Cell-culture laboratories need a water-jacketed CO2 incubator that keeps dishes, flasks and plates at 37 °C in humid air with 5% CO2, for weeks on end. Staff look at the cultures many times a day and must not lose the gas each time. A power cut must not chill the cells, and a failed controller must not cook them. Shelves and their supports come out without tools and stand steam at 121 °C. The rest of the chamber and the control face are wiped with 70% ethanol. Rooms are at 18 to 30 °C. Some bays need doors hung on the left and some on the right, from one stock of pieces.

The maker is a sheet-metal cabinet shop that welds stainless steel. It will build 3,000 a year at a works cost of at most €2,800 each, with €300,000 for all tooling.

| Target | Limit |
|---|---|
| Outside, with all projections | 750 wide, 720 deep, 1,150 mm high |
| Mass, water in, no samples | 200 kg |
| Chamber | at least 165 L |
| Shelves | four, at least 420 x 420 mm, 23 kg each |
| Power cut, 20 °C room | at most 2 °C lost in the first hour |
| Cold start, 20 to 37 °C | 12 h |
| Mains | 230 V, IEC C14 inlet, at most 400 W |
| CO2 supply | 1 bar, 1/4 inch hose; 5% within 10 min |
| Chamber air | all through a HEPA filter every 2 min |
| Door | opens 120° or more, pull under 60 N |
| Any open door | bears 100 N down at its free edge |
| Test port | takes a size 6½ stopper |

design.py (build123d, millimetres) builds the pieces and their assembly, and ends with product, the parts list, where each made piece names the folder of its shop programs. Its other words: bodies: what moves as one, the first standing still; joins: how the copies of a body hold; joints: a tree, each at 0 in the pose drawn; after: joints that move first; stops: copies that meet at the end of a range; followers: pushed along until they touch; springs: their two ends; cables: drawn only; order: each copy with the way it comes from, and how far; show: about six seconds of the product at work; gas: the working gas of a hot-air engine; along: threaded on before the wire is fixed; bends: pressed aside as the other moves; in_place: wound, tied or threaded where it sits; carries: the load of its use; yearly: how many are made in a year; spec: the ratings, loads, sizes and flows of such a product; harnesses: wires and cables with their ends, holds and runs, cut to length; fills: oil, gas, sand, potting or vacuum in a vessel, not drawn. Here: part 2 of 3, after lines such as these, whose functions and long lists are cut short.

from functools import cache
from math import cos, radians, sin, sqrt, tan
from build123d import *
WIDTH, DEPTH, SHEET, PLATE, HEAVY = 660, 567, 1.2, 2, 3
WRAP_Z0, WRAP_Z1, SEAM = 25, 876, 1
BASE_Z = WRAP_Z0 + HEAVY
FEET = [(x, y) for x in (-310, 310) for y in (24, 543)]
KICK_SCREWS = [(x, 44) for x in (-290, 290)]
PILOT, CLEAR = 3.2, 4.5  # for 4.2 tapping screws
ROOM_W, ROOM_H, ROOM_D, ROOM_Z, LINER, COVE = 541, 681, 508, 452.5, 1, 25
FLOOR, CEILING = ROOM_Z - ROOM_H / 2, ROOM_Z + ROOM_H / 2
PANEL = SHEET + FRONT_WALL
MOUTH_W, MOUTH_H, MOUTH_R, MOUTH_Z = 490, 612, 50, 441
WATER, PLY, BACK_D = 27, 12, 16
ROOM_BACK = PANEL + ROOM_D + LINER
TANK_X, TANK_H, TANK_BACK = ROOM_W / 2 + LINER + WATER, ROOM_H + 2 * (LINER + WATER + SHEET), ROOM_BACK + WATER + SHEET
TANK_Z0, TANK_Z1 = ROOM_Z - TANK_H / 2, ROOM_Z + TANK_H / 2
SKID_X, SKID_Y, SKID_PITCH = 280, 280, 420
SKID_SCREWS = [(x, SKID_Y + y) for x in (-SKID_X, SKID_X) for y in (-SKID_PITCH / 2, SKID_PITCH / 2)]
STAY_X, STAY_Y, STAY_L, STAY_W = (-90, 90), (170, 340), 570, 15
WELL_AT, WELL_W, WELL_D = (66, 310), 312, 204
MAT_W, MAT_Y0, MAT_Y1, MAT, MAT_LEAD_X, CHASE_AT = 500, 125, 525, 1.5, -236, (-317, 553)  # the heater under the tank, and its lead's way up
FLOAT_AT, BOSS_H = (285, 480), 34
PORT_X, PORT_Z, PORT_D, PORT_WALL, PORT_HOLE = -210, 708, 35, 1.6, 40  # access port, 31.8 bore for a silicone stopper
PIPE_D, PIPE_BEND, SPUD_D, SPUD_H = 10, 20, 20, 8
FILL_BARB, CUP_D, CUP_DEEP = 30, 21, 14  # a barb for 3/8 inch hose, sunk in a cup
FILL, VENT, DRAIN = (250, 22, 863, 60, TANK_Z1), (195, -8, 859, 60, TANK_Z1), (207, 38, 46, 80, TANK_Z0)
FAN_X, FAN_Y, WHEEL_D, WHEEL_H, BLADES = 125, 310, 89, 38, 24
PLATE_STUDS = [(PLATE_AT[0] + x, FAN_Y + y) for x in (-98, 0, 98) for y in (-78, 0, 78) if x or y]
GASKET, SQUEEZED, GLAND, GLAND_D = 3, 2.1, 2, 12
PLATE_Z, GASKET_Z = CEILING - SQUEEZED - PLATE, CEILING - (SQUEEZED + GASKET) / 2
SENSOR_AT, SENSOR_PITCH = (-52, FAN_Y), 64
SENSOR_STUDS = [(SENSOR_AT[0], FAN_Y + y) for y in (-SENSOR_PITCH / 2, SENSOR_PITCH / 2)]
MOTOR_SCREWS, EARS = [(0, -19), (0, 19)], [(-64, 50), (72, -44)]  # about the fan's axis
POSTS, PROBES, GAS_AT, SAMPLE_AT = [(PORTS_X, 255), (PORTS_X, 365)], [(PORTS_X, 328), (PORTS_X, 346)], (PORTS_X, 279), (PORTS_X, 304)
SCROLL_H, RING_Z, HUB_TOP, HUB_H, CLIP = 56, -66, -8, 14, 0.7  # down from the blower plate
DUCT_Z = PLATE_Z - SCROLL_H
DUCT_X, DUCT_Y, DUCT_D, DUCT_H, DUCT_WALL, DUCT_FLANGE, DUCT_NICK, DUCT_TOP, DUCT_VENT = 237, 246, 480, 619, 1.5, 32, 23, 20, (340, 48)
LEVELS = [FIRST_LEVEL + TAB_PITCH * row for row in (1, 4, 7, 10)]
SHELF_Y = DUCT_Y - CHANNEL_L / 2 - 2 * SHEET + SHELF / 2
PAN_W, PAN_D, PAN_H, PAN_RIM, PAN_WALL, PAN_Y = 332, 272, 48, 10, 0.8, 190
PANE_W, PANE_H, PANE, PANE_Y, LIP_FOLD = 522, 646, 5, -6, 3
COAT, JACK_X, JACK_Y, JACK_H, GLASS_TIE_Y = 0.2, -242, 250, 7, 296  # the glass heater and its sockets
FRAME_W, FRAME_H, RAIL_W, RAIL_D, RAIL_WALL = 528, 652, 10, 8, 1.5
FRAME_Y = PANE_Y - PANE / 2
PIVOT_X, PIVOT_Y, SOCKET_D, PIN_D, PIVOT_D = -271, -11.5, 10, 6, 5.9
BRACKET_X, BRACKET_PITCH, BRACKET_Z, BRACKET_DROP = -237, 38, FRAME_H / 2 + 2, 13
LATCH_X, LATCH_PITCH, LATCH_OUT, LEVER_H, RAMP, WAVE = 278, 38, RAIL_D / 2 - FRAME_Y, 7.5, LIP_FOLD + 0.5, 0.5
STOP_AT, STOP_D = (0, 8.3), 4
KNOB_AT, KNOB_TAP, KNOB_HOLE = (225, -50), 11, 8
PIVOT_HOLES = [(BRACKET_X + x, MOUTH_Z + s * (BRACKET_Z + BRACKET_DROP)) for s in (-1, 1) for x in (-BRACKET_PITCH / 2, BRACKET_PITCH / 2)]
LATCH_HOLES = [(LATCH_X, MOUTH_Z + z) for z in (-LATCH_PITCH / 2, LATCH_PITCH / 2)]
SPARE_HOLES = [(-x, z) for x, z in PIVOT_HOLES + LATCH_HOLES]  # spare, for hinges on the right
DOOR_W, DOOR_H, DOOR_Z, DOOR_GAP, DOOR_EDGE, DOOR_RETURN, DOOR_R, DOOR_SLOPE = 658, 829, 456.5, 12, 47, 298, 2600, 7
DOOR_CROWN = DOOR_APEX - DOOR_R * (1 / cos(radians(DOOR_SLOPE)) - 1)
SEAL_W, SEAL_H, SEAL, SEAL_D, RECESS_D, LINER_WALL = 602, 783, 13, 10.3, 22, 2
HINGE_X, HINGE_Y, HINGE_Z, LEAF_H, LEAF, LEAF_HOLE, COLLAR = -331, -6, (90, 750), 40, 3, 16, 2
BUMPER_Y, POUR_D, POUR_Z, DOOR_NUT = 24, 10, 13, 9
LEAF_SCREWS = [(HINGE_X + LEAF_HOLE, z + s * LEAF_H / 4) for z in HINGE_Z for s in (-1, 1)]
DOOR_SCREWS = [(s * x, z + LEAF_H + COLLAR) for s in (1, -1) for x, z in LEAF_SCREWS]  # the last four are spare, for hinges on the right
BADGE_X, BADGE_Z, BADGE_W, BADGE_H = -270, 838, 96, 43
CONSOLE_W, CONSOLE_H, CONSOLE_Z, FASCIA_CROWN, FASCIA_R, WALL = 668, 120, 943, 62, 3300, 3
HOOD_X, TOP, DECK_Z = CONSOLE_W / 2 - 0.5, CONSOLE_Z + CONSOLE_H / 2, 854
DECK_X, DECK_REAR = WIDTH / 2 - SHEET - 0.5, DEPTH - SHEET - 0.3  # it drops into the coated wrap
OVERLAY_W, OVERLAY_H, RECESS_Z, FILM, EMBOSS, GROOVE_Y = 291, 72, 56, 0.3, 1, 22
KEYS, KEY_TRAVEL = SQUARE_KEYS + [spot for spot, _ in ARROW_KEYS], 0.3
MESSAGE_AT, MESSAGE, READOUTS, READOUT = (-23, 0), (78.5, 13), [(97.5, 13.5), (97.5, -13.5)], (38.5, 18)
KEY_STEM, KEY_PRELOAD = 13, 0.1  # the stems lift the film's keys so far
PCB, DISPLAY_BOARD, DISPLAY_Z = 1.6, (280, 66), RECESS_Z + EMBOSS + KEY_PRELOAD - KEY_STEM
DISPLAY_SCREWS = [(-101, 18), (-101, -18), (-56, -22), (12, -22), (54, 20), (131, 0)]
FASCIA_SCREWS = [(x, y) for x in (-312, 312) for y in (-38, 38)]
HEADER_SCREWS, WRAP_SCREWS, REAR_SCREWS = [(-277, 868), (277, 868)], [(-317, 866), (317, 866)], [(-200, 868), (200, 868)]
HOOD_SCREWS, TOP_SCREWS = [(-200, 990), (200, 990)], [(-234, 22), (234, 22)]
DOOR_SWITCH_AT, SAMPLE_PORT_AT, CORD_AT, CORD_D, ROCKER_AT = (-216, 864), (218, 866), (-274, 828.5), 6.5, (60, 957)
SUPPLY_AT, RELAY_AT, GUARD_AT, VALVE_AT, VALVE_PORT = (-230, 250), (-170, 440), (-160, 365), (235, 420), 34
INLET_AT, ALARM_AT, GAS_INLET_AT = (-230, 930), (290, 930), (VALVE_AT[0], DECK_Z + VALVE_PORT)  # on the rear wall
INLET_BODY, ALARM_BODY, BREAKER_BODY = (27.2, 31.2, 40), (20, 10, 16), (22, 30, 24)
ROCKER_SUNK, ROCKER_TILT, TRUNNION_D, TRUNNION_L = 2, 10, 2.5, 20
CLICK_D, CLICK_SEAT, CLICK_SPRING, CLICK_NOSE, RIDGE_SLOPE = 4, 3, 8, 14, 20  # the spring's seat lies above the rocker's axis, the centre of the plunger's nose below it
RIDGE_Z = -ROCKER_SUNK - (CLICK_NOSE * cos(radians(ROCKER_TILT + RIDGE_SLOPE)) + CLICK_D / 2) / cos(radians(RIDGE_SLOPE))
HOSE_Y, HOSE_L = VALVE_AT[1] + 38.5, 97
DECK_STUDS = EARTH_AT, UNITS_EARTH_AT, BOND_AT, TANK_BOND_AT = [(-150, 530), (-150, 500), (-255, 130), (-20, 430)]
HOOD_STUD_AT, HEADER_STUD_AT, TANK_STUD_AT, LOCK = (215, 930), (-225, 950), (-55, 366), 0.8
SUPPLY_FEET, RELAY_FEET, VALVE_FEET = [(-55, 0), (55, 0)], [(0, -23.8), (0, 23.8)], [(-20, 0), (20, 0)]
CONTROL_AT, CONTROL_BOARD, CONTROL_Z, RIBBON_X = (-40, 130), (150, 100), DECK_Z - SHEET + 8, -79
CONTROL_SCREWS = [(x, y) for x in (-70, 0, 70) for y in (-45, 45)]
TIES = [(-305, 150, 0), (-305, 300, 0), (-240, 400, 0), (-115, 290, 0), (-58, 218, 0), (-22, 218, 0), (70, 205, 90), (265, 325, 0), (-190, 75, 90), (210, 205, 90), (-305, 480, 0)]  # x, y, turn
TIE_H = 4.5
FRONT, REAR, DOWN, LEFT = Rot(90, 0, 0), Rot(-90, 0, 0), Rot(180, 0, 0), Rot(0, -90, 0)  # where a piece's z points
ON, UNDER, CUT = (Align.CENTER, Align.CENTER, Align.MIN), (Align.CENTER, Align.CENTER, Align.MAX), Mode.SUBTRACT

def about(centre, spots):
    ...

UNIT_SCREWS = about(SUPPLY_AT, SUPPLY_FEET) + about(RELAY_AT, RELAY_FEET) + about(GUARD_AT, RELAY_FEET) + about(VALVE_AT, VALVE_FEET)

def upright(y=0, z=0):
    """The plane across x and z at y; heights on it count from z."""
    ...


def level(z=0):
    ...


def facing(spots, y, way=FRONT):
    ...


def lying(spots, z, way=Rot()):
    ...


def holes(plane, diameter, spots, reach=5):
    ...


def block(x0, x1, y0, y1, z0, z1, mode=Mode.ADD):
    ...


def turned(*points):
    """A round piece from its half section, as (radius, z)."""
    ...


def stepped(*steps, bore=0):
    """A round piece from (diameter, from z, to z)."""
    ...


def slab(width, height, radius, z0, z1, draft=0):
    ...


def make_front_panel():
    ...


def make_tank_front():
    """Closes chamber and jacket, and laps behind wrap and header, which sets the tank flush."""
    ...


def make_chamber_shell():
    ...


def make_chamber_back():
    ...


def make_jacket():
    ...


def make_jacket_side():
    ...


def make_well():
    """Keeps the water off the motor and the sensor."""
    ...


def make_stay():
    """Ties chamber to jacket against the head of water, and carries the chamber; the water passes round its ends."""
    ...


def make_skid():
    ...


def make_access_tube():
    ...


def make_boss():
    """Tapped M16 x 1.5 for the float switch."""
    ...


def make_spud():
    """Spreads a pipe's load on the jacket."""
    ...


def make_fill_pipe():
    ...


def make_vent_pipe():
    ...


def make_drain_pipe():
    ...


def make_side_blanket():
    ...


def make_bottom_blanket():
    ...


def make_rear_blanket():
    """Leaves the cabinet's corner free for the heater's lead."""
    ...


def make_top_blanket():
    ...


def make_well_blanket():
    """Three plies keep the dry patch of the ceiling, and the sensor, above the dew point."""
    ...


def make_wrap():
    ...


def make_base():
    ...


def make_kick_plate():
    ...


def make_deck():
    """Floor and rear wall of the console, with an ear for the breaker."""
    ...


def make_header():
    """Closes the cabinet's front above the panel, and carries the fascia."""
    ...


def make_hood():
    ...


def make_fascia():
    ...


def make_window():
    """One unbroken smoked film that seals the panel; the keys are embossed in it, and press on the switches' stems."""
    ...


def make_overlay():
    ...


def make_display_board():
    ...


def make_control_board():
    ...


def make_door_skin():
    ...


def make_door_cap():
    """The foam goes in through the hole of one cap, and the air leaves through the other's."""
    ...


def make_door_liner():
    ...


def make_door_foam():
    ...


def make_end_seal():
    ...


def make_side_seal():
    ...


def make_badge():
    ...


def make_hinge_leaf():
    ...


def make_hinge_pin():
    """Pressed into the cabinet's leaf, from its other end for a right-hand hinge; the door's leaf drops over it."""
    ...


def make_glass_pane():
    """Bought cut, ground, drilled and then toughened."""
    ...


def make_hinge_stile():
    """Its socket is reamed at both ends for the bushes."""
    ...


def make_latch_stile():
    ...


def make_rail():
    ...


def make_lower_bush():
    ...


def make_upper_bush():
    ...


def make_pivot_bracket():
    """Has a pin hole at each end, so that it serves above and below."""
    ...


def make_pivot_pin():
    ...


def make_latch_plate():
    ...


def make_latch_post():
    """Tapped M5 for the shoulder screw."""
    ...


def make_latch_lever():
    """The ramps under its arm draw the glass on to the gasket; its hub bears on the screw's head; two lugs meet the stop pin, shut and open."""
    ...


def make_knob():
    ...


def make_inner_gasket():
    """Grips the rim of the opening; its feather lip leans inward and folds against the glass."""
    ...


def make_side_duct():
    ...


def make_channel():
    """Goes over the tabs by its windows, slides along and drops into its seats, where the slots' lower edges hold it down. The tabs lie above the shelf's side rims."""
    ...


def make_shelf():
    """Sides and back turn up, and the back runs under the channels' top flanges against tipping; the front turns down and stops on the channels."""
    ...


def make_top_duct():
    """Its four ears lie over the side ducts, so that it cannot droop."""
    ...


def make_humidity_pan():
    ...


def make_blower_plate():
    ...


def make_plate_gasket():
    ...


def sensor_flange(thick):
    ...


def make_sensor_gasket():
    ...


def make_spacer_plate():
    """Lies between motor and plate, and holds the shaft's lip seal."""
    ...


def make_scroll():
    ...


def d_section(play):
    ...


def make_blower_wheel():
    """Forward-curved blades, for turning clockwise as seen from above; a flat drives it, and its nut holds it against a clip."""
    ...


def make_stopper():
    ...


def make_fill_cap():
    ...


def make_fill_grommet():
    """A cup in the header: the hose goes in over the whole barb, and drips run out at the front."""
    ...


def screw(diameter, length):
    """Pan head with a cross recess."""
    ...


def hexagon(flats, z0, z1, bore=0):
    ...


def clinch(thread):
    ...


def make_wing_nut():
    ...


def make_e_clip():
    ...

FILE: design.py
def make_receiver():
    """Blind weld nut, M5."""
    with BuildPart() as nut:
        Cylinder(5, 14, align=UNDER)
        holes(Plane.XY, 5, [(0, 0)], 12)
    return nut.part


def make_foot():
    with BuildPart() as foot:
        add([turned((0, 0), (16, 0), (16, 6), (6, 10), (0, 10)), hexagon(13, 10, 16), stepped((8, 16, 48))])
    return foot.part


def make_door_nut():
    """Blind, so that the foam stays out of its thread."""
    with BuildPart() as nut:
        add(stepped((5.4, -0.9, 0), (7.9, 0, DOOR_NUT)))
        holes(Plane.XY, 4, [(0, 0)], DOOR_NUT - 1.5)
    return nut.part


def bulkhead(outer, inner):
    """A barb for 1/4 inch hose at each end, with so much shank behind its crest."""
    a, b = -9 - inner, 3 + outer
    with BuildPart() as barb:
        add([hexagon(14, 0, 3), turned((0, a - 4), (3, a - 4), (3.7, a), (3.2, a), (3.2, -9), (5, -9), (5, 0), (3.2, 0), (3.2, b), (3.7, b), (3, b + 4), (0, b + 4))])
        holes(Plane.XY, 4, [(0, 0)], 30)
    return barb.part


def make_fill_barb():
    """Three crests for 3/8 inch hose; its spigot goes into the pipe."""
    crests = [point for z in range(FILL_BARB - 18, FILL_BARB, 6) for point in ((5.7, z), (4.7, z + 6))]
    return turned((3.2, -4), (3.95, -4), (3.95, 0), (PIPE_D / 2, 0), (PIPE_D / 2, FILL_BARB - 18), *crests, (3.2, FILL_BARB))


def make_hose_clamp():
    with BuildPart() as clamp:
        add(stepped((12, -3, 3)))
        block(-2, 2, 0, 8.5, -3, 3)
        holes(Plane.XY, 10.6, [(0, 0)])
    return clamp.part


def make_filter():
    """Disc filter with a plain and a barbed 1/4 inch stem; their shoulders take a 3/8 inch bore."""
    return stepped((6.4, -24, 24), (7.4, 18, 20), (9.8, -11, 11), (30, -3, 3), bore=3.5)


def grommet(bore, hole, flange, sheet):
    return stepped((flange, 0, 2), (hole, -sheet, 0), (hole + 2.5, -sheet - 1.5, -sheet), bore=bore)


def make_port_grommet():
    """Its sleeve goes over the access tube, and shuts off the insulation."""
    return grommet(PORT_D - 0.4, PORT_HOLE, PORT_HOLE + 6, SHEET) + stepped((PORT_HOLE - 1, -10, -SHEET), bore=PORT_D - 0.4)


def make_hole_plug():
    with BuildPart() as plug:
        add(grommet(0, 19, 25, SHEET))
        holes(level(2), 12, [(0, 0)], 1)
    return plug.part


def make_drain_valve():
    """Self-closing coupling for a 1/4 inch hose insert; its collet grips the pipe."""
    with BuildPart() as valve:
        add(stepped((20, 0, 14), (17, 14, 44)))
        holes(Plane.XY, 9, [(0, 0)], 16)
        holes(level(44), PIPE_D - 0.1, [(0, 0)], 12)
    return valve.part


def make_hepa():
    with BuildPart() as cartridge:
        add(stepped((110, -6, 0), (100, -36, -6), (110, -42, -36)))
        with Locations((0, 0, -21)), PolarLocations(51, 48):
            Box(5, 3.5, 30)
        holes(Plane.XY, 59, [(0, 0)], 38)
    return cartridge.part


def make_motor():
    with BuildPart() as motor:
        Cylinder(29, 52, align=ON)
        holes(Plane.XY, 4, MOTOR_SCREWS, 9)
        holes(Plane.XY, 6.06, [(0, 0)], 40)
    return motor.part


def make_motor_shaft():
    """Counts from the underside of the blower plate."""
    with BuildPart() as shaft:
        add(stepped((6, HUB_TOP + CLIP, 43), (5, HUB_TOP, HUB_TOP + CLIP), (4, HUB_TOP - HUB_H - 8, HUB_TOP)))
        extrude(level(HUB_TOP) * d_section(0), 1 - HUB_H)
    return shaft.part


def make_sensor():
    with BuildPart() as sensor:
        add([sensor_flange(PLATE), stepped((24, -24, 0), (28, 0, 42))])
    return sensor.part


def make_spacer():
    with BuildPart() as spacer:
        add([hexagon(7, -SCROLL_H, 0), stepped((4, -SCROLL_H - 9, 8))])
    return spacer.part


def make_float_switch():
    with BuildPart() as switch:
        add([hexagon(22, 0, 8), stepped((13, -75, 0), (16, -10, 0), (20, 8, 24))])
    return switch.part


def make_heater():
    """Heats the jacket from below, so that all its water circulates; thermostat and fuse sit where the lead leaves."""
    with BuildPart() as mat:
        block(-MAT_W / 2, MAT_W / 2, MAT_Y0, MAT_Y1, -MAT, 0)
        block(MAT_LEAD_X - 12, MAT_LEAD_X + 12, MAT_Y1 - 25, MAT_Y1, -10, 0)
    return mat.part


def footed(width, depth, height, feet, foot):
    """A boxed unit with two screw feet."""
    with BuildPart() as body:
        Box(width, depth, height, align=ON)
        with BuildSketch():
            SlotCenterPoint((0, 0), feet[1], 12)
        extrude(amount=foot)
        holes(Plane.XY, CLEAR, feet)
    return body.part


def make_valve():
    with BuildPart() as valve:
        add(footed(26, 30, 58, VALVE_FEET, 2))
        with Locations(Pos(0, -15, VALVE_PORT) * FRONT):
            add(turned((0, 0), (3, 0), (3, 7), (3.7, 7), (3, 11), (0, 11)))
        holes(upright(15), 6.35, [(0, VALVE_PORT)], 12)
        holes(upright(-26), 4, [(0, VALVE_PORT)], 14)
    return valve.part


def snap_in(width, height, depth, bezel):
    """Body of a panel unit: a bezel in front of the sheet and two barbs behind it."""
    with BuildPart() as body:
        Box(width + bezel, height + bezel, 2, align=ON)
        Box(width, height, depth, align=UNDER)
        with BuildSketch(Plane.XZ):
            Polygon((-width / 2 - 0.6, -SHEET), (-width / 2, -6), (width / 2, -6), (width / 2 + 0.6, -SHEET), align=None)
        extrude(amount=height / 4, both=True)
    return body.part


def make_inlet():
    """IEC 60320 C14, over the drawer of its two fuses."""
    with BuildPart() as inlet:
        add(snap_in(*INLET_BODY, 3.5))
        with BuildSketch(level(2)), Locations((0, -5)):
            Polygon((-12, -8), (12, -8), (12, 3), (7, 8), (-7, 8), (-12, 3), align=None)
        extrude(amount=-17, mode=CUT)
        for x, y, length in ((-7, -7, 12), (7, -7, 12), (0, -3, 15)):
            with Locations((x, y, -15)):
                Box(2, 4, length, align=ON)
        block(-12, 12, 6, 14, 2, 3)
    return inlet.part


def make_alarm_socket():
    with BuildPart() as socket:
        add(snap_in(*ALARM_BODY, 3))
        holes(level(2), 3, [(x, 0) for x in (-5, 0, 5)], 8)
    return socket.part


def make_earth_tab():
    """A 6.3 blade on an M4 eye."""
    with BuildPart() as tab:
        Cylinder(4, LOCK, align=ON)
        block(0, 9, -3.15, 3.15, 0, LOCK)
        block(9 - LOCK, 9, -3.15, 3.15, 0, 9)
        holes(Plane.XY, 4.3, [(0, 0)])
    return tab.part


def make_breaker():
    """The rocker's plunger snaps over the greased ridge in its floor."""
    foot = RIDGE_Z - 7 * tan(radians(RIDGE_SLOPE))
    with BuildPart() as breaker:
        add(snap_in(*BREAKER_BODY, 3))
        block(-8.2, 8.2, -13.5, 13.5, -ROCKER_SUNK - 12 * sin(radians(ROCKER_TILT)), 2, CUT)
        with BuildSketch(Plane.YZ):
            Polygon((-7, foot), (0, RIDGE_Z), (7, foot), (7, 0), (-7, 0), align=None)
        extrude(amount=4, both=True, mode=CUT)
        holes(Plane.YZ, TRUNNION_D + 0.1, [(0, -ROCKER_SUNK)], TRUNNION_L / 2 + 0.2)
    return breaker.part


def make_rocker():
    """Turns on two trunnions; its hollow stem holds the spring and guides the plunger."""
    with BuildPart() as rocker:
        Box(16, 24, 6, align=ON)
        Cylinder(TRUNNION_D / 2, TRUNNION_L, rotation=(0, 90, 0))
        Cylinder(3.3, CLICK_NOSE - 1, align=UNDER)
        add(stepped((CLICK_D + 0.2, -CLICK_NOSE, CLICK_SEAT)), mode=CUT)
    return rocker.part


def make_rocker_plunger():
    with BuildPart() as plunger:
        Cylinder(CLICK_D / 2, CLICK_NOSE + CLICK_SEAT - CLICK_SPRING, align=ON)
        Sphere(CLICK_D / 2)
    return plunger.part


def make_door_switch():
    with BuildPart() as switch:
        add([stepped((15, 0, 2), (12, -26, 0)), turned((0, -SHEET), (6.6, -SHEET), (6, -5), (0, -5))])
        holes(level(2), 6.1, [(0, 0)], 10)
        with Locations((0, 0, -8)):
            Cylinder(4, 6, align=ON, mode=CUT)
    return switch.part


def make_tact_switch():
    with BuildPart() as switch:
        Box(6, 6, 3.5, align=ON)
        holes(level(3.5), 3.6, [(0, 0)], 1)
        with Locations((0, 0, 2 - KEY_TRAVEL)):
            Cylinder(2.3, 0.8 + KEY_TRAVEL, align=ON, mode=CUT)
    return switch.part


def make_glass_heater():
    """With a socket at the top and one at the bottom, for either hand of door."""
    with BuildPart() as film:
        block(-252, 252, -312, 312, 0, COAT)
        for y in (JACK_Y - 10, -JACK_Y):
            block(JACK_X - 5, JACK_X + 5, y, y + 10, 0, JACK_H)
        holes(Plane.XY, 16, [KNOB_AT])
    return film.part


def make_tie_mount():
    with BuildPart() as mount:
        add([slab(19, 19, 1, 0, 1.2), slab(6, 10, 1, 1.2, TIE_H)])
        block(-3, 3, -2.2, 2.2, 1.2, 3, CUT)
    return mount.part


def magnet(length):
    with BuildPart() as strip:
        Box(length - 30, 10, 3)
    return strip.part


if __name__ == "__main__":
    tank, console, door, glass = Pos(0, 0, ROOM_Z), Pos(0, 0, CONSOLE_Z), Pos(0, 0, DOOR_Z), Pos(0, PANE_Y, MOUTH_Z) * FRONT
    fan, face, latch = Pos(FAN_X, FAN_Y, PLATE_Z), console * FRONT, Pos(LATCH_X, 0, MOUTH_Z) * FRONT
    lining = Pos(0, LINER_WALL - DOOR_GAP, DOOR_Z)
    ends = [lining * REAR * Rot(0, 0, a) * Pos(0, (SEAL - SEAL_H) / 2) for a in (0, 180)]
    sides = [lining * REAR * Rot(0, 0, a) * Pos(0, (SEAL - SEAL_W) / 2) for a in (90, 270)]
    frame = Pos(0, FRAME_Y, MOUTH_Z)
    pivots = [Pos(PIVOT_X, PIVOT_Y, MOUTH_Z) * way for way in (Rot(), DOWN)]
    mirrored = (Rot(), Rot(0, 0, 180))
    leaf_face, gas_line = -DOOR_GAP, Pos(GAS_INLET_AT[0], HOSE_Y, GAS_INLET_AT[1]) * REAR
    caps = [door * Rot(0, a, 0) * Pos(0, 0, DOOR_H / 2) for a in (0, 180)]
    power = Pos(-DECK_X, *ROCKER_AT) * LEFT * Rot(0, 0, 90)
    rocker = power * Pos(0, 0, -ROCKER_SUNK) * Rot(ROCKER_TILT, 0, 0)
    stopper = Pos(PORT_X, ROOM_BACK - 8, PORT_Z) * REAR
    wing_nut, tapping, stud, barb, disc = make_wing_nut(), screw(4.2, 9.5), stepped((4, 0, 12)), bulkhead(4, 6), make_filter()
    receiver, leaf, bracket, side_duct, channel, shelf = make_receiver(), make_hinge_leaf(), make_pivot_bracket(), make_side_duct(), make_channel(), make_shelf()
    barbs = [Pos(*GAS_AT, PLATE_Z) * DOWN, *facing([GAS_INLET_AT], DECK_REAR, REAR), *facing([SAMPLE_PORT_AT], 0)]
    earths = [*lying(DECK_STUDS, DECK_Z), Pos(SHEET - HOOD_X, *HOOD_STUD_AT) * Rot(0, 90, 0), *facing([HEADER_STUD_AT], SHEET, REAR), Pos(*TANK_STUD_AT, CEILING + LINER)]
    stays = [*[Pos(0, y, TANK_Z0 + SHEET) for y in STAY_Y], *[Pos(x, ROOM_BACK, ROOM_Z) * REAR * Rot(0, 0, 90) for x in STAY_X],
             *[Pos(s * TANK_X, y, ROOM_Z) * Rot(0, -s * 90, 0) for s in (-1, 1) for y in STAY_Y]]
    deck_screws, toothed, nut = facing(WRAP_SCREWS, 0) + facing(REAR_SCREWS, DEPTH, REAR), stepped((8, 0, LOCK), bore=4.3), hexagon(7, 0, 3.2, 4)
    locked = [*[fan * at for at in lying(MOTOR_SCREWS, 0, DOWN)], *lying(POSTS, PLATE_Z + PLATE), fan * Pos(0, 0, HUB_TOP - HUB_H) * DOWN]
    assembly = Compound(children=[
        tank * make_front_panel(),  # Front panel-1
        tank * make_tank_front(),  # Tank front-1
        *[at * receiver for at in facing(PIVOT_HOLES + LATCH_HOLES + SPARE_HOLES, PANEL)],  # Receiver
        tank * make_chamber_shell(),  # Chamber shell-1
        Pos(0, ROOM_BACK, ROOM_Z) * FRONT * make_chamber_back(),  # Chamber back-1
        *[at * stud for at in lying(PLATE_STUDS + SENSOR_STUDS, CEILING + LINER, DOWN)],  # Ceiling stud
        *[at * make_stay() for at in stays],  # Stay
        tank * make_jacket(),  # Jacket-1
        *[Pos(s * (TANK_X + SHEET / 2), 0, ROOM_Z) * make_jacket_side() for s in (-1, 1)],  # Jacket side
        Pos(*WELL_AT, CEILING + LINER) * make_well(),  # Well-1
        Pos(PORT_X, ROOM_BACK - 2, PORT_Z) * REAR * make_access_tube(),  # Access tube-1
        Pos(*FLOAT_AT, TANK_Z1) * make_boss(),  # Boss-1
        *[Pos(x, y, z) * way * make_spud() for (x, _, _, y, z), way in ((FILL, Rot()), (VENT, Rot()), (DRAIN, DOWN))],  # Spud
        Pos(*FILL[:3]) * make_fill_pipe(),  # Fill pipe-1
        Pos(*FILL[:3]) * FRONT * make_fill_barb(),  # Fill barb-1
        Pos(*VENT[:3]) * make_vent_pipe(),  # Vent pipe-1
        Pos(*DRAIN[:3]) * make_drain_pipe(),  # Drain pipe-1
        Pos(DRAIN[0], DRAIN[1] - 32, DRAIN[2]) * REAR * make_drain_valve(),  # Drain valve-1
        *[Pos(0, SKID_Y, BASE_Z) * way * Pos(SKID_X, 0) * make_skid() for way in mirrored[::-1]],  # Skid
        *[at * clinch(5) for at in lying(SKID_SCREWS, BASE_Z + PLATE)],  # Skid nut
        *[at * screw(5, 8) for at in lying(SKID_SCREWS, WRAP_Z0, DOWN)],  # Skid screw
        *[Pos(0, TANK_BACK / 2 + 7, ROOM_Z) * way * Pos(-TANK_X - SHEET - ply - PLY, 0) * Plane.YZ.location * make_side_blanket() for ply in (0, PLY) for way in mirrored],  # Side blanket
        *[Pos(0, 0, TANK_Z0 - MAT - ply - PLY) * make_bottom_blanket() for ply in (0, PLY)],  # Bottom blanket
        *[Pos(0, TANK_BACK + ply, ROOM_Z) * REAR * make_rear_blanket() for ply in (0, PLY)],  # Rear blanket
        *[Pos(0, 0, TANK_Z1 + ply) * make_top_blanket() for ply in (0, PLY)],  # Top blanket
        *[Pos(0, 0, CEILING + LINER + ply) * make_well_blanket() for ply in (0, PLY, 2 * PLY)],  # Well blanket
        Pos() * make_wrap(),  # Wrap-1
        Pos(PORT_X, DEPTH, PORT_Z) * REAR * make_port_grommet(),  # Port grommet-1
        *[Pos(-WIDTH / 2, BUMPER_Y, z + LEAF_H / 2) * Rot(0, 90, 0) * stepped((16, -3, 0)) for z in HINGE_Z],  # Bumper
        Pos(0, 0, WRAP_Z0) * make_base(),  # Base-1
        *[at * (hexagon(13, 2.5, 10, 8) + stepped((22.5, 0, 2.5), bore=8)) for at in lying(FEET, BASE_Z)],  # Foot nut
        *[at * make_foot() for at in lying(FEET, 0)],  # Foot
        *[at * hexagon(13, 0, 4, 8) for at in lying(FEET, WRAP_Z0, DOWN)],  # Lock nut
        Pos(0, 0, WRAP_Z0) * make_kick_plate(),  # Kick plate-1
        *[at * clinch(4) for at in facing(KICK_SCREWS, SHEET + HEAVY, REAR)],  # Kick nut
        *[at * screw(4, 8) for at in facing(KICK_SCREWS, 0)],  # Kick screw
        Pos(0, 0, DECK_Z) * make_deck(),  # Deck-1
        *[at * toothed for at in deck_screws],  # Deck washer
        *[at * Pos(0, 0, LOCK) * tapping for at in deck_screws],  # Deck screw
        Pos(0, 0, TANK_Z0) * make_heater(),  # Heater-1
        Pos(*CHASE_AT, DECK_Z) * grommet(6, 10.2, 14, SHEET),  # Lead grommet-1
        Pos(*FLOAT_AT, TANK_Z1 + BOSS_H) * make_float_switch(),  # Float switch-1
        Pos(0, 0, PLATE_Z) * make_blower_plate(),  # Blower plate-1
        Pos(0, 0, GASKET_Z) * make_plate_gasket(),  # Plate gasket-1
        *[at * wing_nut for at in lying(PLATE_STUDS + SENSOR_STUDS, PLATE_Z, DOWN)],  # Plate nut
        Pos(*SENSOR_AT, PLATE_Z) * make_sensor(),  # CO2 sensor-1
        Pos(*SENSOR_AT, GASKET_Z) * make_sensor_gasket(),  # Sensor gasket-1
        fan * Pos(0, 0, PLATE) * make_spacer_plate(),  # Spacer plate-1
        fan * Pos(0, 0, PLATE) * stepped((GLAND_D + 0.2, 0, GLAND), bore=5.8),  # Shaft seal-1
        fan * Pos(0, 0, PLATE + GLAND) * make_motor(),  # Motor-1
        fan * make_motor_shaft(),  # Motor shaft-1
        *[at * toothed for at in locked],  # Lock washer
        *[at * Pos(0, 0, LOCK) * screw(4, 10) for at in locked[:2]],  # Motor screw
        fan * Pos(0, 0, HUB_TOP) * make_e_clip(),  # Wheel clip-1
        fan * Pos(0, 0, HUB_TOP) * make_blower_wheel(),  # Blower wheel-1
        locked[4] * Pos(0, 0, LOCK) * wing_nut,  # Wheel nut-1
        fan * make_scroll(),  # Scroll-1
        *[fan * at * stud for at in lying(EARS, PLATE, DOWN)],  # Scroll stud
        *[fan * at * wing_nut for at in lying(EARS, -3, DOWN)],  # Scroll nut
        fan * Pos(0, 0, RING_Z) * Torus(28.5, 1.5),  # O-ring-1
        fan * Pos(0, 0, -SCROLL_H - LINER) * make_hepa(),  # HEPA filter-1
        *[at * make_spacer() for at in lying(POSTS, PLATE_Z)],  # Duct spacer
        *[at * Pos(0, 0, LOCK) * nut for at in locked[2:4]],  # Spacer nut
        Pos(0, DUCT_Y, DUCT_Z) * make_top_duct(),  # Top duct-1
        *[at * wing_nut for at in lying(POSTS, DUCT_Z - LINER, DOWN)],  # Duct nut
        *[at * grommet(6, 10.2, 14, PLATE) for at in lying(PROBES + [SAMPLE_AT], PLATE_Z + PLATE)],  # Grommet
        *[at * stepped((6.3, -40, 2), (9, 2, 14)) for at in lying(PROBES, PLATE_Z + PLATE)],  # Probe
        *[at * barb for at in barbs[::2]],  # Barb
        barbs[1] * bulkhead(10, 10),  # Gas inlet-1
        *[at * Pos(0, 0, -wall) * DOWN * hexagon(16, 0, 5, 10) for at, wall in zip(barbs, (PLATE, SHEET, SHEET))],  # Barb nut
        Pos(*SAMPLE_AT, PLATE_Z + PLATE + 13) * disc,  # Disc filter-1
        gas_line * Pos(0, 0, -11.5) * disc,  # Disc filter-2
        gas_line * stepped((11, 0, HOSE_L), bore=6.3),  # Gas hose-1
        *[gas_line * Pos(0, 0, z) * Rot(0, 0, 180) * make_hose_clamp() for z in (3.5, HOSE_L - 5)],  # Hose clamp
        stopper * Pos(0, 0, -3) * disc,  # Disc filter-3
        stopper * make_stopper(),  # Stopper-1
        *[Pos(0, DUCT_Y, FLOOR) * way * Pos(-DUCT_X, 0) * Plane.YZ.location * side_duct for way in mirrored],  # Side duct
        *[Pos(0, DUCT_Y, z) * way * Pos(-DUCT_X, 0) * channel for z in LEVELS for way in mirrored],  # Channel
        *[Pos(0, SHELF_Y, z) * shelf for z in LEVELS],  # Shelf
        Pos(0, PAN_Y, FLOOR) * make_humidity_pan(),  # Humidity pan-1
        Pos(0, 0, MOUTH_Z) * FRONT * make_inner_gasket(),  # Inner gasket-1
        *[Pos(BRACKET_X, 0, MOUTH_Z) * Rot(0, a, 0) * Pos(0, 0, -BRACKET_Z) * bracket for a in (0, 180)],  # Pivot bracket
        *[at * Pos(0, 0, -BRACKET_Z) * make_pivot_pin() for at in pivots],  # Pivot pin
        *[at * screw(5, 12) for at in facing(PIVOT_HOLES + LATCH_HOLES, -HEAVY)],  # Panel screw
        *[at * screw(5, 10) for at in facing(SPARE_HOLES, 0)],  # Blanking screw
        glass * make_glass_pane(),  # Glass pane-1
        glass * Pos(0, 0, PANE) * make_glass_heater(),  # Glass heater-1
        frame * Pos(-FRAME_W / 2, 0) * make_hinge_stile(),  # Hinge stile-1
        frame * Rot(0, 180, 0) * Pos(-FRAME_W / 2, 0) * make_latch_stile(),  # Latch stile-1
        *[frame * Rot(0, a, 0) * Pos(-FRAME_H / 2, 0) * make_rail() for a in (90, 270)],  # Rail

        pivots[0] * Pos(0, 0, -FRAME_H / 2) * make_lower_bush(),  # Lower bush-1
        pivots[1] * Pos(0, 0, -FRAME_H / 2) * make_upper_bush(),  # Upper bush-1
        *[glass * Pos(*KNOB_AT, z) * way * stepped((KNOB_HOLE - 0.4, -2.2, 0), (14, 0, 1), bore=4.2) for z, way in ((0, DOWN), (PANE, Rot()))],  # Knob washer
        glass * Pos(*KNOB_AT, PANE + 1) * make_knob(),  # Knob-1
        glass * Pos(*KNOB_AT, -1) * DOWN * screw(4, 16),  # Knob screw-1
        latch * make_latch_plate(),  # Latch plate-1
        latch * make_latch_post(),  # Latch post-1
        latch * Pos(*STOP_AT) * stepped((STOP_D, 0, 12)),  # Stop pin-1
        latch * Pos(0, 0, LATCH_OUT) * make_latch_lever(),  # Latch lever-1
        latch * Pos(0, 0, LATCH_OUT - WAVE) * stepped((12, 0, WAVE), bore=6.4),  # Wave washer-1
        latch * Pos(0, 0, LATCH_OUT - WAVE) * stepped((5, -9.5, 0), (6, 0, 8), (10, 8, 12.5)),  # Shoulder screw-1
        *[Pos(HINGE_X, HINGE_Y, z) * leaf for z in HINGE_Z],  # Hinge leaf
        *[Pos(HINGE_X, HINGE_Y, z + LEAF_H / 2) * make_hinge_pin() for z in HINGE_Z],  # Hinge pin
        *[Pos(HINGE_X, HINGE_Y, z + LEAF_H / 2 + COLLAR - 0.8) * stepped((10, 0, 0.8), bore=6.1) for z in HINGE_Z],  # Thrust washer
        *[at * clinch(4) for at in facing([(s * x, z) for s in (1, -1) for x, z in LEAF_SCREWS], SHEET, REAR)],  # Wrap nut
        *[at * screw(4, 8) for at in facing(LEAF_SCREWS, -LEAF)],  # Leaf screw
        *[at * screw(4, 8) for at in facing([(-x, z) for x, z in LEAF_SCREWS], 0) + facing(DOOR_SCREWS[4:], leaf_face, REAR)],  # Spare screw
        door * make_door_skin(),  # Door skin-1
        *[at * make_door_cap() for at in caps],  # Door cap
        *[at * Pos(0, leaf_face, -POUR_Z) * REAR * grommet(0, POUR_D, POUR_D + 4, SHEET) for at in caps],  # Foam plug
        door * FRONT * make_door_foam(),  # Door foam-1
        lining * FRONT * make_door_liner(),  # Door liner-1
        *[at * make_end_seal() for at in ends],  # End seal
        *[at * make_side_seal() for at in sides],  # Side seal
        *[at * Pos(0, 0, SEAL_D - 2) * magnet(SEAL_W) for at in ends],  # End magnet
        *[at * Pos(0, 0, SEAL_D - 2) * magnet(SEAL_H) for at in sides],  # Side magnet
        Pos(0, DOOR_R - DOOR_CROWN, BADGE_Z) * Rot(0, 0, BADGE_X / radians(DOOR_R)) * Pos(0, -DOOR_R) * FRONT * make_badge(),  # Badge-1
        *[Pos(HINGE_X, HINGE_Y, z + LEAF_H + COLLAR) * DOWN * leaf for z in HINGE_Z],  # Hinge leaf
        *[at * make_door_nut() for at in facing(DOOR_SCREWS, leaf_face - SHEET)],  # Door nut
        *[at * screw(4, 8) for at in facing(DOOR_SCREWS[:4], leaf_face + LEAF, REAR)],  # Door screw
        console * make_header(),  # Header-1
        *[at * tapping for at in facing(HEADER_SCREWS, 0)],  # Header screw
        *[at * clinch(6) for at in lying(TOP_SCREWS, TOP - 2 * SHEET, DOWN)],  # Top nut
        Pos(FILL[0], 0, FILL[2]) * FRONT * make_fill_grommet(),  # Fill grommet-1
        Pos(VENT[0], 0, VENT[2]) * FRONT * grommet(PIPE_D - 0.3, PIPE_D + 3, 16, SHEET),  # Vent grommet-1
        Pos(-FILL[0], 0, FILL[2]) * FRONT * make_hole_plug(),  # Hole plug-1
        Pos(FILL[0], FILL[1] - FILL_BARB, FILL[2]) * FRONT * make_fill_cap(),  # Fill cap-1
        facing([CORD_AT], 0)[0] * grommet(3.8, CORD_D, 8.5, SHEET),  # Cord grommet-1
        facing([DOOR_SWITCH_AT], 0)[0] * make_door_switch(),  # Door switch-1
        facing([DOOR_SWITCH_AT], 0)[0] * stepped((7.8, -7, -6), (6, -6, DOOR_GAP)),  # Door plunger-1
        face * make_fascia(),  # Fascia-1
        *[face * at * screw(4.2, 38) for at in lying(FASCIA_SCREWS, -SHEET, DOWN)],  # Fascia screw
        face * Pos(0, 0, RECESS_Z) * make_window(),  # Window-1
        face * Pos(0, 0, RECESS_Z + FILM) * make_overlay(),  # Overlay-1
        face * Pos(0, 0, DISPLAY_Z - PCB) * make_display_board(),  # Display board-1
        *[face * at * screw(2.9, 9.5) for at in lying(DISPLAY_SCREWS, DISPLAY_Z - PCB, DOWN)],  # Display screw
        face * Pos(*MESSAGE_AT, DISPLAY_Z) * slab(MESSAGE[0] + 1, MESSAGE[1] + 1, 1, 0, 11.5),  # Message display-1
        *[face * at * slab(READOUT[0] + 1, READOUT[1] + 1, 1, 0, 11.5) for at in lying(READOUTS, DISPLAY_Z)],  # Readout
        *[face * at * make_tact_switch() for at in lying(KEYS, DISPLAY_Z)],  # Key switch
        *[face * at * stepped((4.4, 2, 2.8), (3.5, 2, KEY_STEM)) for at in lying(KEYS, DISPLAY_Z)],  # Key stem
        Pos(*CONTROL_AT, CONTROL_Z) * make_control_board(),  # Control board-1
        *[at * stepped((4.2, 0, 8), bore=3) for at in lying(about(CONTROL_AT, CONTROL_SCREWS), DECK_Z - SHEET)],  # Standoff
        *[at * screw(3, 6) for at in lying(about(CONTROL_AT, CONTROL_SCREWS), CONTROL_Z + PCB)],  # Board screw
        Pos(*SUPPLY_AT, DECK_Z) * footed(97, 129, 30, SUPPLY_FEET, 2),  # Power supply-1
        Pos(*RELAY_AT, DECK_Z) * footed(45, 36, 23, RELAY_FEET, 2),  # Relay-1
        Pos(*GUARD_AT, DECK_Z) * footed(45, 36, 34, RELAY_FEET, 2),  # Guard relay-1
        Pos(*VALVE_AT, DECK_Z) * make_valve(),  # Gas valve-1
        *[at * tapping for at in lying(UNIT_SCREWS, DECK_Z + 2)],  # Unit screw
        *[Pos(x, y, DECK_Z) * Rot(0, 0, a) * make_tie_mount() for x, y, a in TIES],  # Tie mount
        glass * Pos(JACK_X, GLASS_TIE_Y, PANE + COAT) * make_tie_mount(),  # Tie mount-12
        *[at * Pos(0, 0, -wall) * stud for at, wall in zip(earths, 6 * [SHEET] + [LINER])],  # Earth stud
        *[at * toothed for at in earths],  # Earth washer
        earths[4] * Pos(0, 0, LOCK) * make_earth_tab(),  # Earth tab-1
        *[at * Pos(0, 0, 2 * LOCK if n == 4 else LOCK) * nut for n, at in enumerate(earths)],  # Earth nut
        facing([INLET_AT], DECK_REAR, REAR)[0] * make_inlet(),  # Mains inlet-1
        facing([ALARM_AT], DECK_REAR, REAR)[0] * make_alarm_socket(),  # Alarm socket-1
        console * make_hood(),  # Hood-1
        power * make_breaker(),  # Breaker-1
        rocker * make_rocker(),  # Rocker-1
        rocker * Pos(0, 0, CLICK_SEAT - CLICK_SPRING) * stepped((CLICK_D, 0, CLICK_SPRING), bore=3),  # Rocker spring-1
        rocker * Pos(0, 0, -CLICK_NOSE) * make_rocker_plunger(),  # Rocker plunger-1
        *[at * tapping for at in facing(HOOD_SCREWS, DEPTH, REAR)],  # Hood screw
        *[at * screw(6, 10) for at in lying(TOP_SCREWS, TOP)],  # Top screw
    ])


def each(name, last, first=1):
    return [f"{name}-{n}" for n in range(first, last + 1)]


def made(material, finish, *names, **more):
    return {name: {"folder": name.lower().replace(" ", "_"), "material": material, "finish": finish, **more} for name in names}


def stock(size, *names, **more):
    return {name: {"bought": size, **more} for name in names}


def unit(what, material, finish, **more):
    return {"bought": what, "material": material, "finish": finish, **more}


def thread(male, diameter, pitch, *spans, at=(0, 0)):
    return [{"male": male, "d": diameter, "pitch": pitch, "from": [*at, z0], "to": [*at, z1]} for z0, z1 in spans]


def joined(how, base, *others):
    return [[other, base, how] for other in others]


def paired(how, these, those):
    return [[a, b, how] for a, b in zip(these, those)]


def put(way, travel, *names):
    return {"put": list(names), "from": way, "travel": travel}


def led(path, *names, **more):
    return {"put": list(names), "path": path, **more}


def group(name, first, *steps):
    return {"group": name, "steps": [{"put": [first]}, *steps]}


def hinge(name, at, axis, **more):
    return {"name": name, "type": "hinge", "on": "cabinet", "moves": name, "at": at, "axis": axis, **more}


def slide(name, at, axis, travel, **more):
    return {**hinge(name, at, axis, range=[0, travel], **more), "type": "slide"}


def in_rocker(height):
    return [at + height * way for at, way in zip((ROCKER_SUNK - DECK_X, *ROCKER_AT), ROCKER_UP)]


def act(name, joint, to, grip, at, by, *curve):
    return {"act": name, "joint": joint, "from": 0, "to": to, "grip": grip, "at": at, "hold": "Base-1", "by": by, "curve": curve, "source": "worked"}


def end(on, by, at, out, row=(1, 0, 0), **more):
    return {"on": on, "by": by, "at": list(at), "out": out, "row": list(row), **more}


def ring_end(n, at, out, axis=(0, 0, 1)):
    return end(f"Earth stud-{n}", "ring M4", at, out, axis)


def socket(ref, **more):
    return {"board": "Control board-1", "ref": ref, "keyed": "labelled on plug and board", **more}


def tie(n, bundle):
    x, y, turn = TIES[n - 1]
    return {"tie": f"Tie mount-{n}", "at": [x, y, DECK_Z + TIE_H + bundle / 2], "along": STARBOARD if turn else BEHIND}


def leads(a, b, nets, amps, size="AWG22", first=1):
    colours = ["red", *["white"] * (nets.count(" ") - 1), "black"]
    return [[net, f"{a}.{first + n}", f"{b}.{n + 1}", f"{size} {colours[n]}", amps] for n, net in enumerate(nets.split())]


def hose(name, after, a, b, *run):
    return {"name": name, "after": after, "ends": {"a": a, "b": b}, "runs": [["a", *run, "b"]], "cables": [{"kind": "clear PVC hose", "d": 9.5, "from": "a", "to": "b"}]}


ABOVE, BELOW, AHEAD, BEHIND, PORT, STARBOARD = [0, 0, 1], [0, 0, -1], [0, -1, 0], [0, 1, 0], [-1, 0, 0], [1, 0, 0]
STAINLESS, PAINT, IVORY, BLACK, OUT = "stainless steel 304", "#dcdcd4 paint", "#dcdcd4 plastic", "black plastic", [0, -620, 0]
RUSTLESS = {"material": STAINLESS, "finish": "stainless steel"}
HARDENED = {**RUSTLESS, "material": "stainless steel 17-4PH"}  # clinch parts are harder than their 304 sheet
DOOR_SWING, GLASS_SWING = 180, 178.5
OPENED = {"door": DOOR_SWING, "latch": 90, "glass": 120}
SEALS, MAGNETS = each("End seal", 2) + each("Side seal", 2), each("End magnet", 2) + each("Side magnet", 2)
DISPLAYS, FRAME = ["Message display-1", *each("Readout", 2)], ["Hinge stile-1", "Latch stile-1", *each("Rail", 2)]
PIPES = ["Fill pipe-1", "Vent pipe-1", "Drain pipe-1"]
INNER_PLIES = ["Top blanket-1", "Bottom blanket-1", "Side blanket-1", "Side blanket-2", "Rear blanket-1"]
OUTER_PLIES = ["Top blanket-2", "Bottom blanket-2", "Side blanket-3", "Side blanket-4", "Rear blanket-2"]
WELL_PLIES, BEHIND_SKIDS = each("Well blanket", 3), [[0, 0, -12], [0, 560, 0]]
MOTOR, TACT = "brushless blower motor 24 V 6 W, 2800 rpm", "tactile switch 6 x 6 x 13, 2.6 N"
INLET_Y, BREAKER_X, TERMINAL_Z, HEAD_Z = DECK_REAR - INLET_BODY[2], BREAKER_BODY[2] - DECK_X, DECK_Z + 14, TANK_Z1 + BOSS_H + 24
ROCKER_UP = [-cos(radians(ROCKER_TILT)), 0, sin(radians(ROCKER_TILT))]
BREAKER, DOOR_SWITCH = "two-pole rocker breaker switch 250 V 6 A, 5 N, with compression spring 0.5 x 4, free length 10, 7 active coils, 2.1 N/mm", "plunger door switch 24 V 0.1 A"

product = {
    "name": "Water-jacketed CO2 incubator, 184 L",
    "yearly": 3000,
    "pieces": {
        **made(STAINLESS, "stainless steel", "Tank front", "Chamber shell", "Chamber back", "Jacket", "Jacket side", "Stay", "Well", "Access tube", "Boss", "Spud", "Fill pipe", "Vent pipe", "Drain pipe",
               "Skid", "Blower plate", "Spacer plate", "Top duct", "Side duct", "Channel", "Shelf", "Humidity pan", "Pivot bracket", "Pivot pin", "Latch plate", "Latch post", "Hinge pin"),
        **made("steel DC01", PAINT, "Front panel", "Wrap", "Base", "Kick plate", "Header", "Hood", "Door skin", "Door cap", "Deck"),
        **made("felt", "#d8b23c felt", "Side blanket", "Bottom blanket", "Rear blanket", "Top blanket", "Well blanket"),
        **made("foam", "#d8b23c foam", "Door foam"),
        **made("aluminium 6063-T6", "aluminium", "Hinge stile", "Latch stile", "Rail", "Hinge leaf"),
        **made("ABS V0", IVORY, "Fascia"),
        **made("ABS", IVORY, "Door liner"),
        **made("ABS", "chrome", "Badge"),
        **made("PET", "#3f7fae plastic", "Overlay"),
        **made("PC", "#17130f clear plastic", "Window", flexible=True),
        **made("PP", "white plastic", "Scroll", "Blower wheel"),
        **made("acetal (POM)", "white plastic", "Lower bush"),
        **made("acetal (POM)", BLACK, "Upper bush", "Knob", "Latch lever"),
        **made("TPE", "#d4d4d0 rubber", "End seal", "Side seal"),
        **made("silicone", "#7b8085 rubber", "Inner gasket"),
        **made("foam", "#7b8085 foam", "Plate gasket", "Sensor gasket"),  # closed-cell silicone sponge
        **made("silicone", "#d9541e rubber", "Stopper"),
        **made("silicone", "black rubber", "Fill cap"),
        **made("rubber EPDM", "#3a3a3a rubber", "Fill grommet"),
        **made("FR4", "green", "Display board", "Control board"),
        **stock("TAPPING 4.2x9.5", "Deck screw", "Header screw", "Unit screw", "Hood screw"),
        **stock("TAPPING 4.2x38", "Fascia screw"),
        **stock("TAPPING 2.9x9.5", "Display screw"),
        **stock("ISO7045 M5x8", "Skid screw", **RUSTLESS),
        **stock("ISO7045 M5x12", "Panel screw", **RUSTLESS),
        **stock("ISO7045 M4x8", "Kick screw", "Leaf screw", "Door screw"),
        **stock("ISO7045 M4x10", "Motor screw", **RUSTLESS),
        **stock("ISO7045 M4x16", "Knob screw", **RUSTLESS),
        **stock("ISO7045 M3x6", "Board screw"),
        **stock("DIN315 M4", "Plate nut", "Wheel nut", "Scroll nut", "Duct nut", **RUSTLESS),
        **stock("STUD M4x12", "Ceiling stud", "Scroll stud", "Earth stud", **HARDENED),
        **stock("CLINCH M4", "Kick nut", "Wrap nut"),
        **stock("CLINCH M5", "Skid nut", **HARDENED),
        **stock("CLINCH M6", "Top nut"),
        **stock("STANDOFF M3x8", "Standoff"),
        **stock("ISO4032 M4", "Earth nut", "Spacer nut", **RUSTLESS),
        **stock("DIN6799 5", "Wheel clip", **RUSTLESS),
        **stock("ISO4035 M8", "Lock nut"),
        **stock("ISO4035 M10x0.75", "Barb nut", **RUSTLESS),
        **stock("ISO2338 4x12", "Stop pin", **RUSTLESS),
        **stock("FOOT 16x3", "Bumper", finish="#d4d4d0 rubber"),
        "Glass pane": unit("toughened safety glass 522 x 646 x 5, EN 12150, with one hole", "soda-lime glass", "clear"),
        "Knob washer": unit("nylon shoulder washer M4", "PA6", "white plastic"),
        "Door nut": unit("blind self-clinching nut M4", "steel C45", "zinc steel", threads=thread(False, 4, 0.7, (-0.9, DOOR_NUT - 1.5))),
        "Earth tab": unit("spade tab 6.3 with M4 eye", "brass C260", "tin"),
        "Wave washer": unit("wave spring washer 6.4 x 12 x 0.25, free height 1.1, 60 N at 0.5", "stainless spring steel 301", "stainless steel"),
        **stock("toothed lock washer M4", "Earth washer", "Deck washer", "Lock washer", material="stainless spring steel 301", finish="stainless steel"),
        "O-ring": {"bought": "ORING 54x3", "material": "silicone"},
        "Thrust washer": unit("acetal thrust washer 6.1 x 10 x 0.8", "acetal (POM)", "white plastic"),
        "Blanking screw": unit("nylon pan screw M5 x 10", "PA6", "white plastic", threads=thread(True, 5, 0.8, (0, -10))),
        "Spare screw": unit("nylon pan screw M4 x 8", "PA6", "white plastic", threads=thread(True, 4, 0.7, (0, -8))),
        "Top screw": unit("nylon pan screw M6 x 10", "PA6", "white plastic", threads=thread(True, 6, 1, (0, -10))),
        "Shoulder screw": unit("shoulder screw 6 x 8, M5, with locking patch", STAINLESS, "stainless steel", threads=thread(True, 5, 0.8, (0, -9.5))),
        "Receiver": unit("blind weld nut M5", STAINLESS, "stainless steel", threads=thread(False, 5, 0.8, (0, -12))),
        "Foot nut": unit("flanged weld nut M8", "mild steel S235", "steel", threads=thread(False, 8, 1.25, (0, 10))),
        "Foot": unit("levelling foot M8 x 32", "mild steel S235", "zinc steel", threads=thread(True, 8, 1.25, (16, 48))),
        "Duct spacer": unit("hexagon spacer M4 x 56, male both ends", STAINLESS, "stainless steel", threads=thread(True, 4, 0.7, (0, 8), (-SCROLL_H, -SCROLL_H - 9))),
        "Barb": unit("bulkhead barb 1/4 inch, M10 x 0.75", "stainless steel 316", "stainless steel", threads=thread(True, 10, 0.75, (0, -9))),
        "Gas inlet": unit("bulkhead barb 1/4 inch for hose clamps, M10 x 0.75", "stainless steel 316", "stainless steel", threads=thread(True, 10, 0.75, (0, -9))),
        "Fill barb": unit("weld-on barb 3/8 inch for 10 mm tube", "stainless steel 316", "stainless steel"),
        "Gas hose": unit("braided gas hose 6.3 x 11, 10 bar", "rubber NBR", "black rubber"),
        "Hose clamp": unit("ear clamp 11 x 6", STAINLESS, "stainless steel"),
        "Shaft seal": unit("lip seal 6 x 12 x 2", "rubber FKM", "black rubber"),
        "Drain valve": unit("drain coupling with shut-off, push-in collet 10 mm", "acetal (POM)", "white plastic"),
        "Disc filter": unit("HEPA disc gas filter 0.3 um, 170 Pa at 1 L/min, one stem barbed", "PP", "white plastic", grams=4),  # two of them vent the chamber
        "HEPA filter": unit("HEPA ring cartridge 110 x 42", "PP", "white plastic", grams=70),
        "Grommet": unit("silicone grommet 6 x 10", "silicone", "black rubber"),
        "Vent grommet": unit("rubber grommet 10 x 13", "rubber EPDM", "#3a3a3a rubber"),
        "Lead grommet": unit("rubber grommet 6 x 10", "rubber EPDM", "#3a3a3a rubber"),
        "Port grommet": unit("rubber sleeve grommet 35 x 40", "rubber EPDM", "#3a3a3a rubber"),
        "Foam plug": unit("rubber blind grommet 10", "rubber EPDM", "#d4d4d0 rubber"),
        "Cord grommet": unit("gripping grommet 3.8 x 6.5", "rubber EPDM", "#3a3a3a rubber"),
        "Tie mount": unit("self-adhesive tie mount 19 x 19", "PA6", "white plastic"),
        "Hole plug": unit("rubber blind grommet 19", "rubber EPDM", "#3a3a3a rubber"),
        "End magnet": unit("flexible magnet strip 10 x 3 x 572", "rubber", "black rubber", grams=62),
        "Side magnet": unit("flexible magnet strip 10 x 3 x 753", "rubber", "black rubber", grams=82),
        "Motor": unit(MOTOR, "aluminium A380", "black paint", grams=330, threads=[t for at in MOTOR_SCREWS for t in thread(False, 4, 0.7, (0, 9), at=at)]),
        "Motor shaft": unit(MOTOR, STAINLESS, "stainless steel", threads=thread(True, 4, 0.7, (HUB_TOP - HUB_H + 1, HUB_TOP - HUB_H - 8))),
        "Heater": unit("self-adhesive silicone heating mat 230 V 150 W with thermostat and thermal fuse, double insulated", "silicone", "#d9541e rubber", grams=420),
        "Float switch": unit("reed float switch 24 V, sealing thread", "PP", "white plastic", threads=thread(True, 16, 1.5, (0, -10))),
        "Glass heater": unit("clear heating film 24 V 56 W with thermostat", "PET", "clear"),
        "Probe": unit("Pt1000 temperature probe", "stainless steel 316", "stainless steel"),
        "CO2 sensor": unit("thermal-conductivity CO2 sensor 0 to 20%, 5 V, output 0 to 2 V", "aluminium 6061-T6", "aluminium", grams=80),
        "Gas valve": unit("solenoid valve 24 V 2 W, normally shut, orifice 0.4, push-in inlet", "PBT-GF30", BLACK, grams=90),
        "Power supply": unit("enclosed power supply 230 V to 24 V 100 W, fused, with terminal cover", "aluminium 5052-H32", "aluminium", grams=340),
        "Relay": unit("solid-state relay 230 V 10 A with terminal cover", "PBT-GF30 V0", BLACK, grams=90),
        "Guard relay": unit("power relay, coil 24 V 0.9 W, contact 250 V 10 A normally open, with terminal cover", "PBT-GF30 V0", BLACK, grams=60),
        "Alarm socket": unit("panel terminal block, 3 poles, 30 V 1 A", "PA6-GF30 V0", "green plastic"),
        "Mains inlet": unit("filtered mains inlet IEC C14 250 V 6 A with two fuses T 3.15 A", "PA6-GF30 V0", BLACK, grams=45),
        "Breaker": unit(BREAKER, "PA6-GF30 V0", BLACK),
        "Rocker": unit(BREAKER, "PC V0", BLACK),
        "Rocker plunger": unit(BREAKER, "PA6 V0", "white plastic"),
        "Rocker spring": unit(BREAKER, "spring steel", "steel"),
        "Door switch": unit(DOOR_SWITCH, "PA6", BLACK),
        "Door plunger": unit(DOOR_SWITCH, "acetal (POM)", BLACK),
        "Key switch": unit(TACT, "PBT-GF30", BLACK),
        "Key stem": unit(TACT, "PBT-GF30", BLACK),
        "Message display": unit("serial LED character display 5 V", "PC", BLACK),
        "Readout": unit("serial LED numeric display 5 V", "PC", BLACK),
    },
    "bodies": {
        "cabinet": [],
        "door": ["Door skin-1", *each("Door cap", 2), "Door foam-1", "Door liner-1", *SEALS, *MAGNETS, "Badge-1", *each("Hinge leaf", 4, 3), *each("Door nut", 8), *each("Door screw", 4),
                 *each("Spare screw", 8, 5), *each("Foam plug", 2)],
        "glass": ["Glass pane-1", "Glass heater-1", *FRAME, "Lower bush-1", "Upper bush-1", "Knob-1", "Knob screw-1", *each("Knob washer", 2), "Tie mount-12"],
        "latch": ["Latch lever-1"],
        "fan": ["Motor shaft-1", "Wheel clip-1", "Blower wheel-1", "Lock washer-5", "Wheel nut-1"],
        "pan": ["Humidity pan-1"],
        "filter": ["HEPA filter-1"],
        "rocker": ["Rocker-1", "Rocker spring-1"],
        "click": ["Rocker plunger-1"],
        "plunger": ["Door plunger-1"],
        **{f"shelf {n}": [f"Shelf-{n}"] for n in range(1, 5)},
        **{f"key {n}": [f"Key stem-{n}"] for n in range(1, 8)},
    },
    "joins": [
        # The tank's seams are TIG welded. Its stays are spot welded to the bare chamber, and plug welded to the jacket from outside. Wrap and base are spot welded.
        *joined("weld", "Tank front-1", "Chamber shell-1", "Jacket-1", *each("Jacket side", 2), *each("Receiver", 12)),
        *joined("weld", "Chamber shell-1", "Well-1", *each("Stay", 2), *each("Stay", 8, 5)),
        *joined("weld", "Jacket-1", *each("Jacket side", 2), "Well-1", "Access tube-1", "Boss-1", *each("Spud", 3), *each("Stay", 4), *each("Skid", 2)),
        *paired("weld", each("Stay", 8, 5), 2 * ["Jacket side-1"] + 2 * ["Jacket side-2"]),
        *paired("weld", [*PIPES, "Fill barb-1"], [*each("Spud", 3), "Fill pipe-1"]),
        *joined("weld", "Chamber back-1", "Chamber shell-1", "Access tube-1", *each("Stay", 4, 3)),
        *joined("weld", "Base-1", "Wrap-1", *each("Foot nut", 4)),
        *joined("weld", "Door skin-1", *each("Door cap", 2)),
        *joined("weld", "Latch plate-1", "Latch post-1"),
        *paired("weld", each("Pivot pin", 2), each("Pivot bracket", 2)),  # plug welded from behind
        *joined("press", "Chamber shell-1", *each("Ceiling stud", 10), "Earth stud-7"),
        *joined("press", "Blower plate-1", *each("Scroll stud", 2)),
        *joined("press", "Base-1", *each("Kick nut", 2)),
        *joined("press", "Wrap-1", *each("Wrap nut", 8)),
        *joined("press", "Door skin-1", *each("Door nut", 8)),
        *joined("press", "Header-1", *each("Top nut", 2), "Earth stud-6"),
        *joined("press", "Deck-1", *each("Earth stud", 4), *each("Standoff", 6)),
        *joined("press", "Hood-1", "Earth stud-5"),
        *joined("press", "Hinge stile-1", "Lower bush-1", "Upper bush-1"),
        *paired("press", each("Skid nut", 4), 2 * ["Skid-1"] + 2 * ["Skid-2"]),
        *paired("press", each("Hinge pin", 2), each("Hinge leaf", 2)),
        *paired("press", ["Stop pin-1", "Shaft seal-1"], ["Latch plate-1", "Spacer plate-1"]),
        *joined("press", "Gas hose-1", "Disc filter-2", "Gas inlet-1"),
        *joined("clamp", "Gas hose-1", *each("Hose clamp", 2)),
        *paired("press", [*each("Probe", 2), *each("Disc filter", 3)], [*each("Grommet", 3), "Gas valve-1", "Stopper-1"]),  # the gas valve grips by a collet
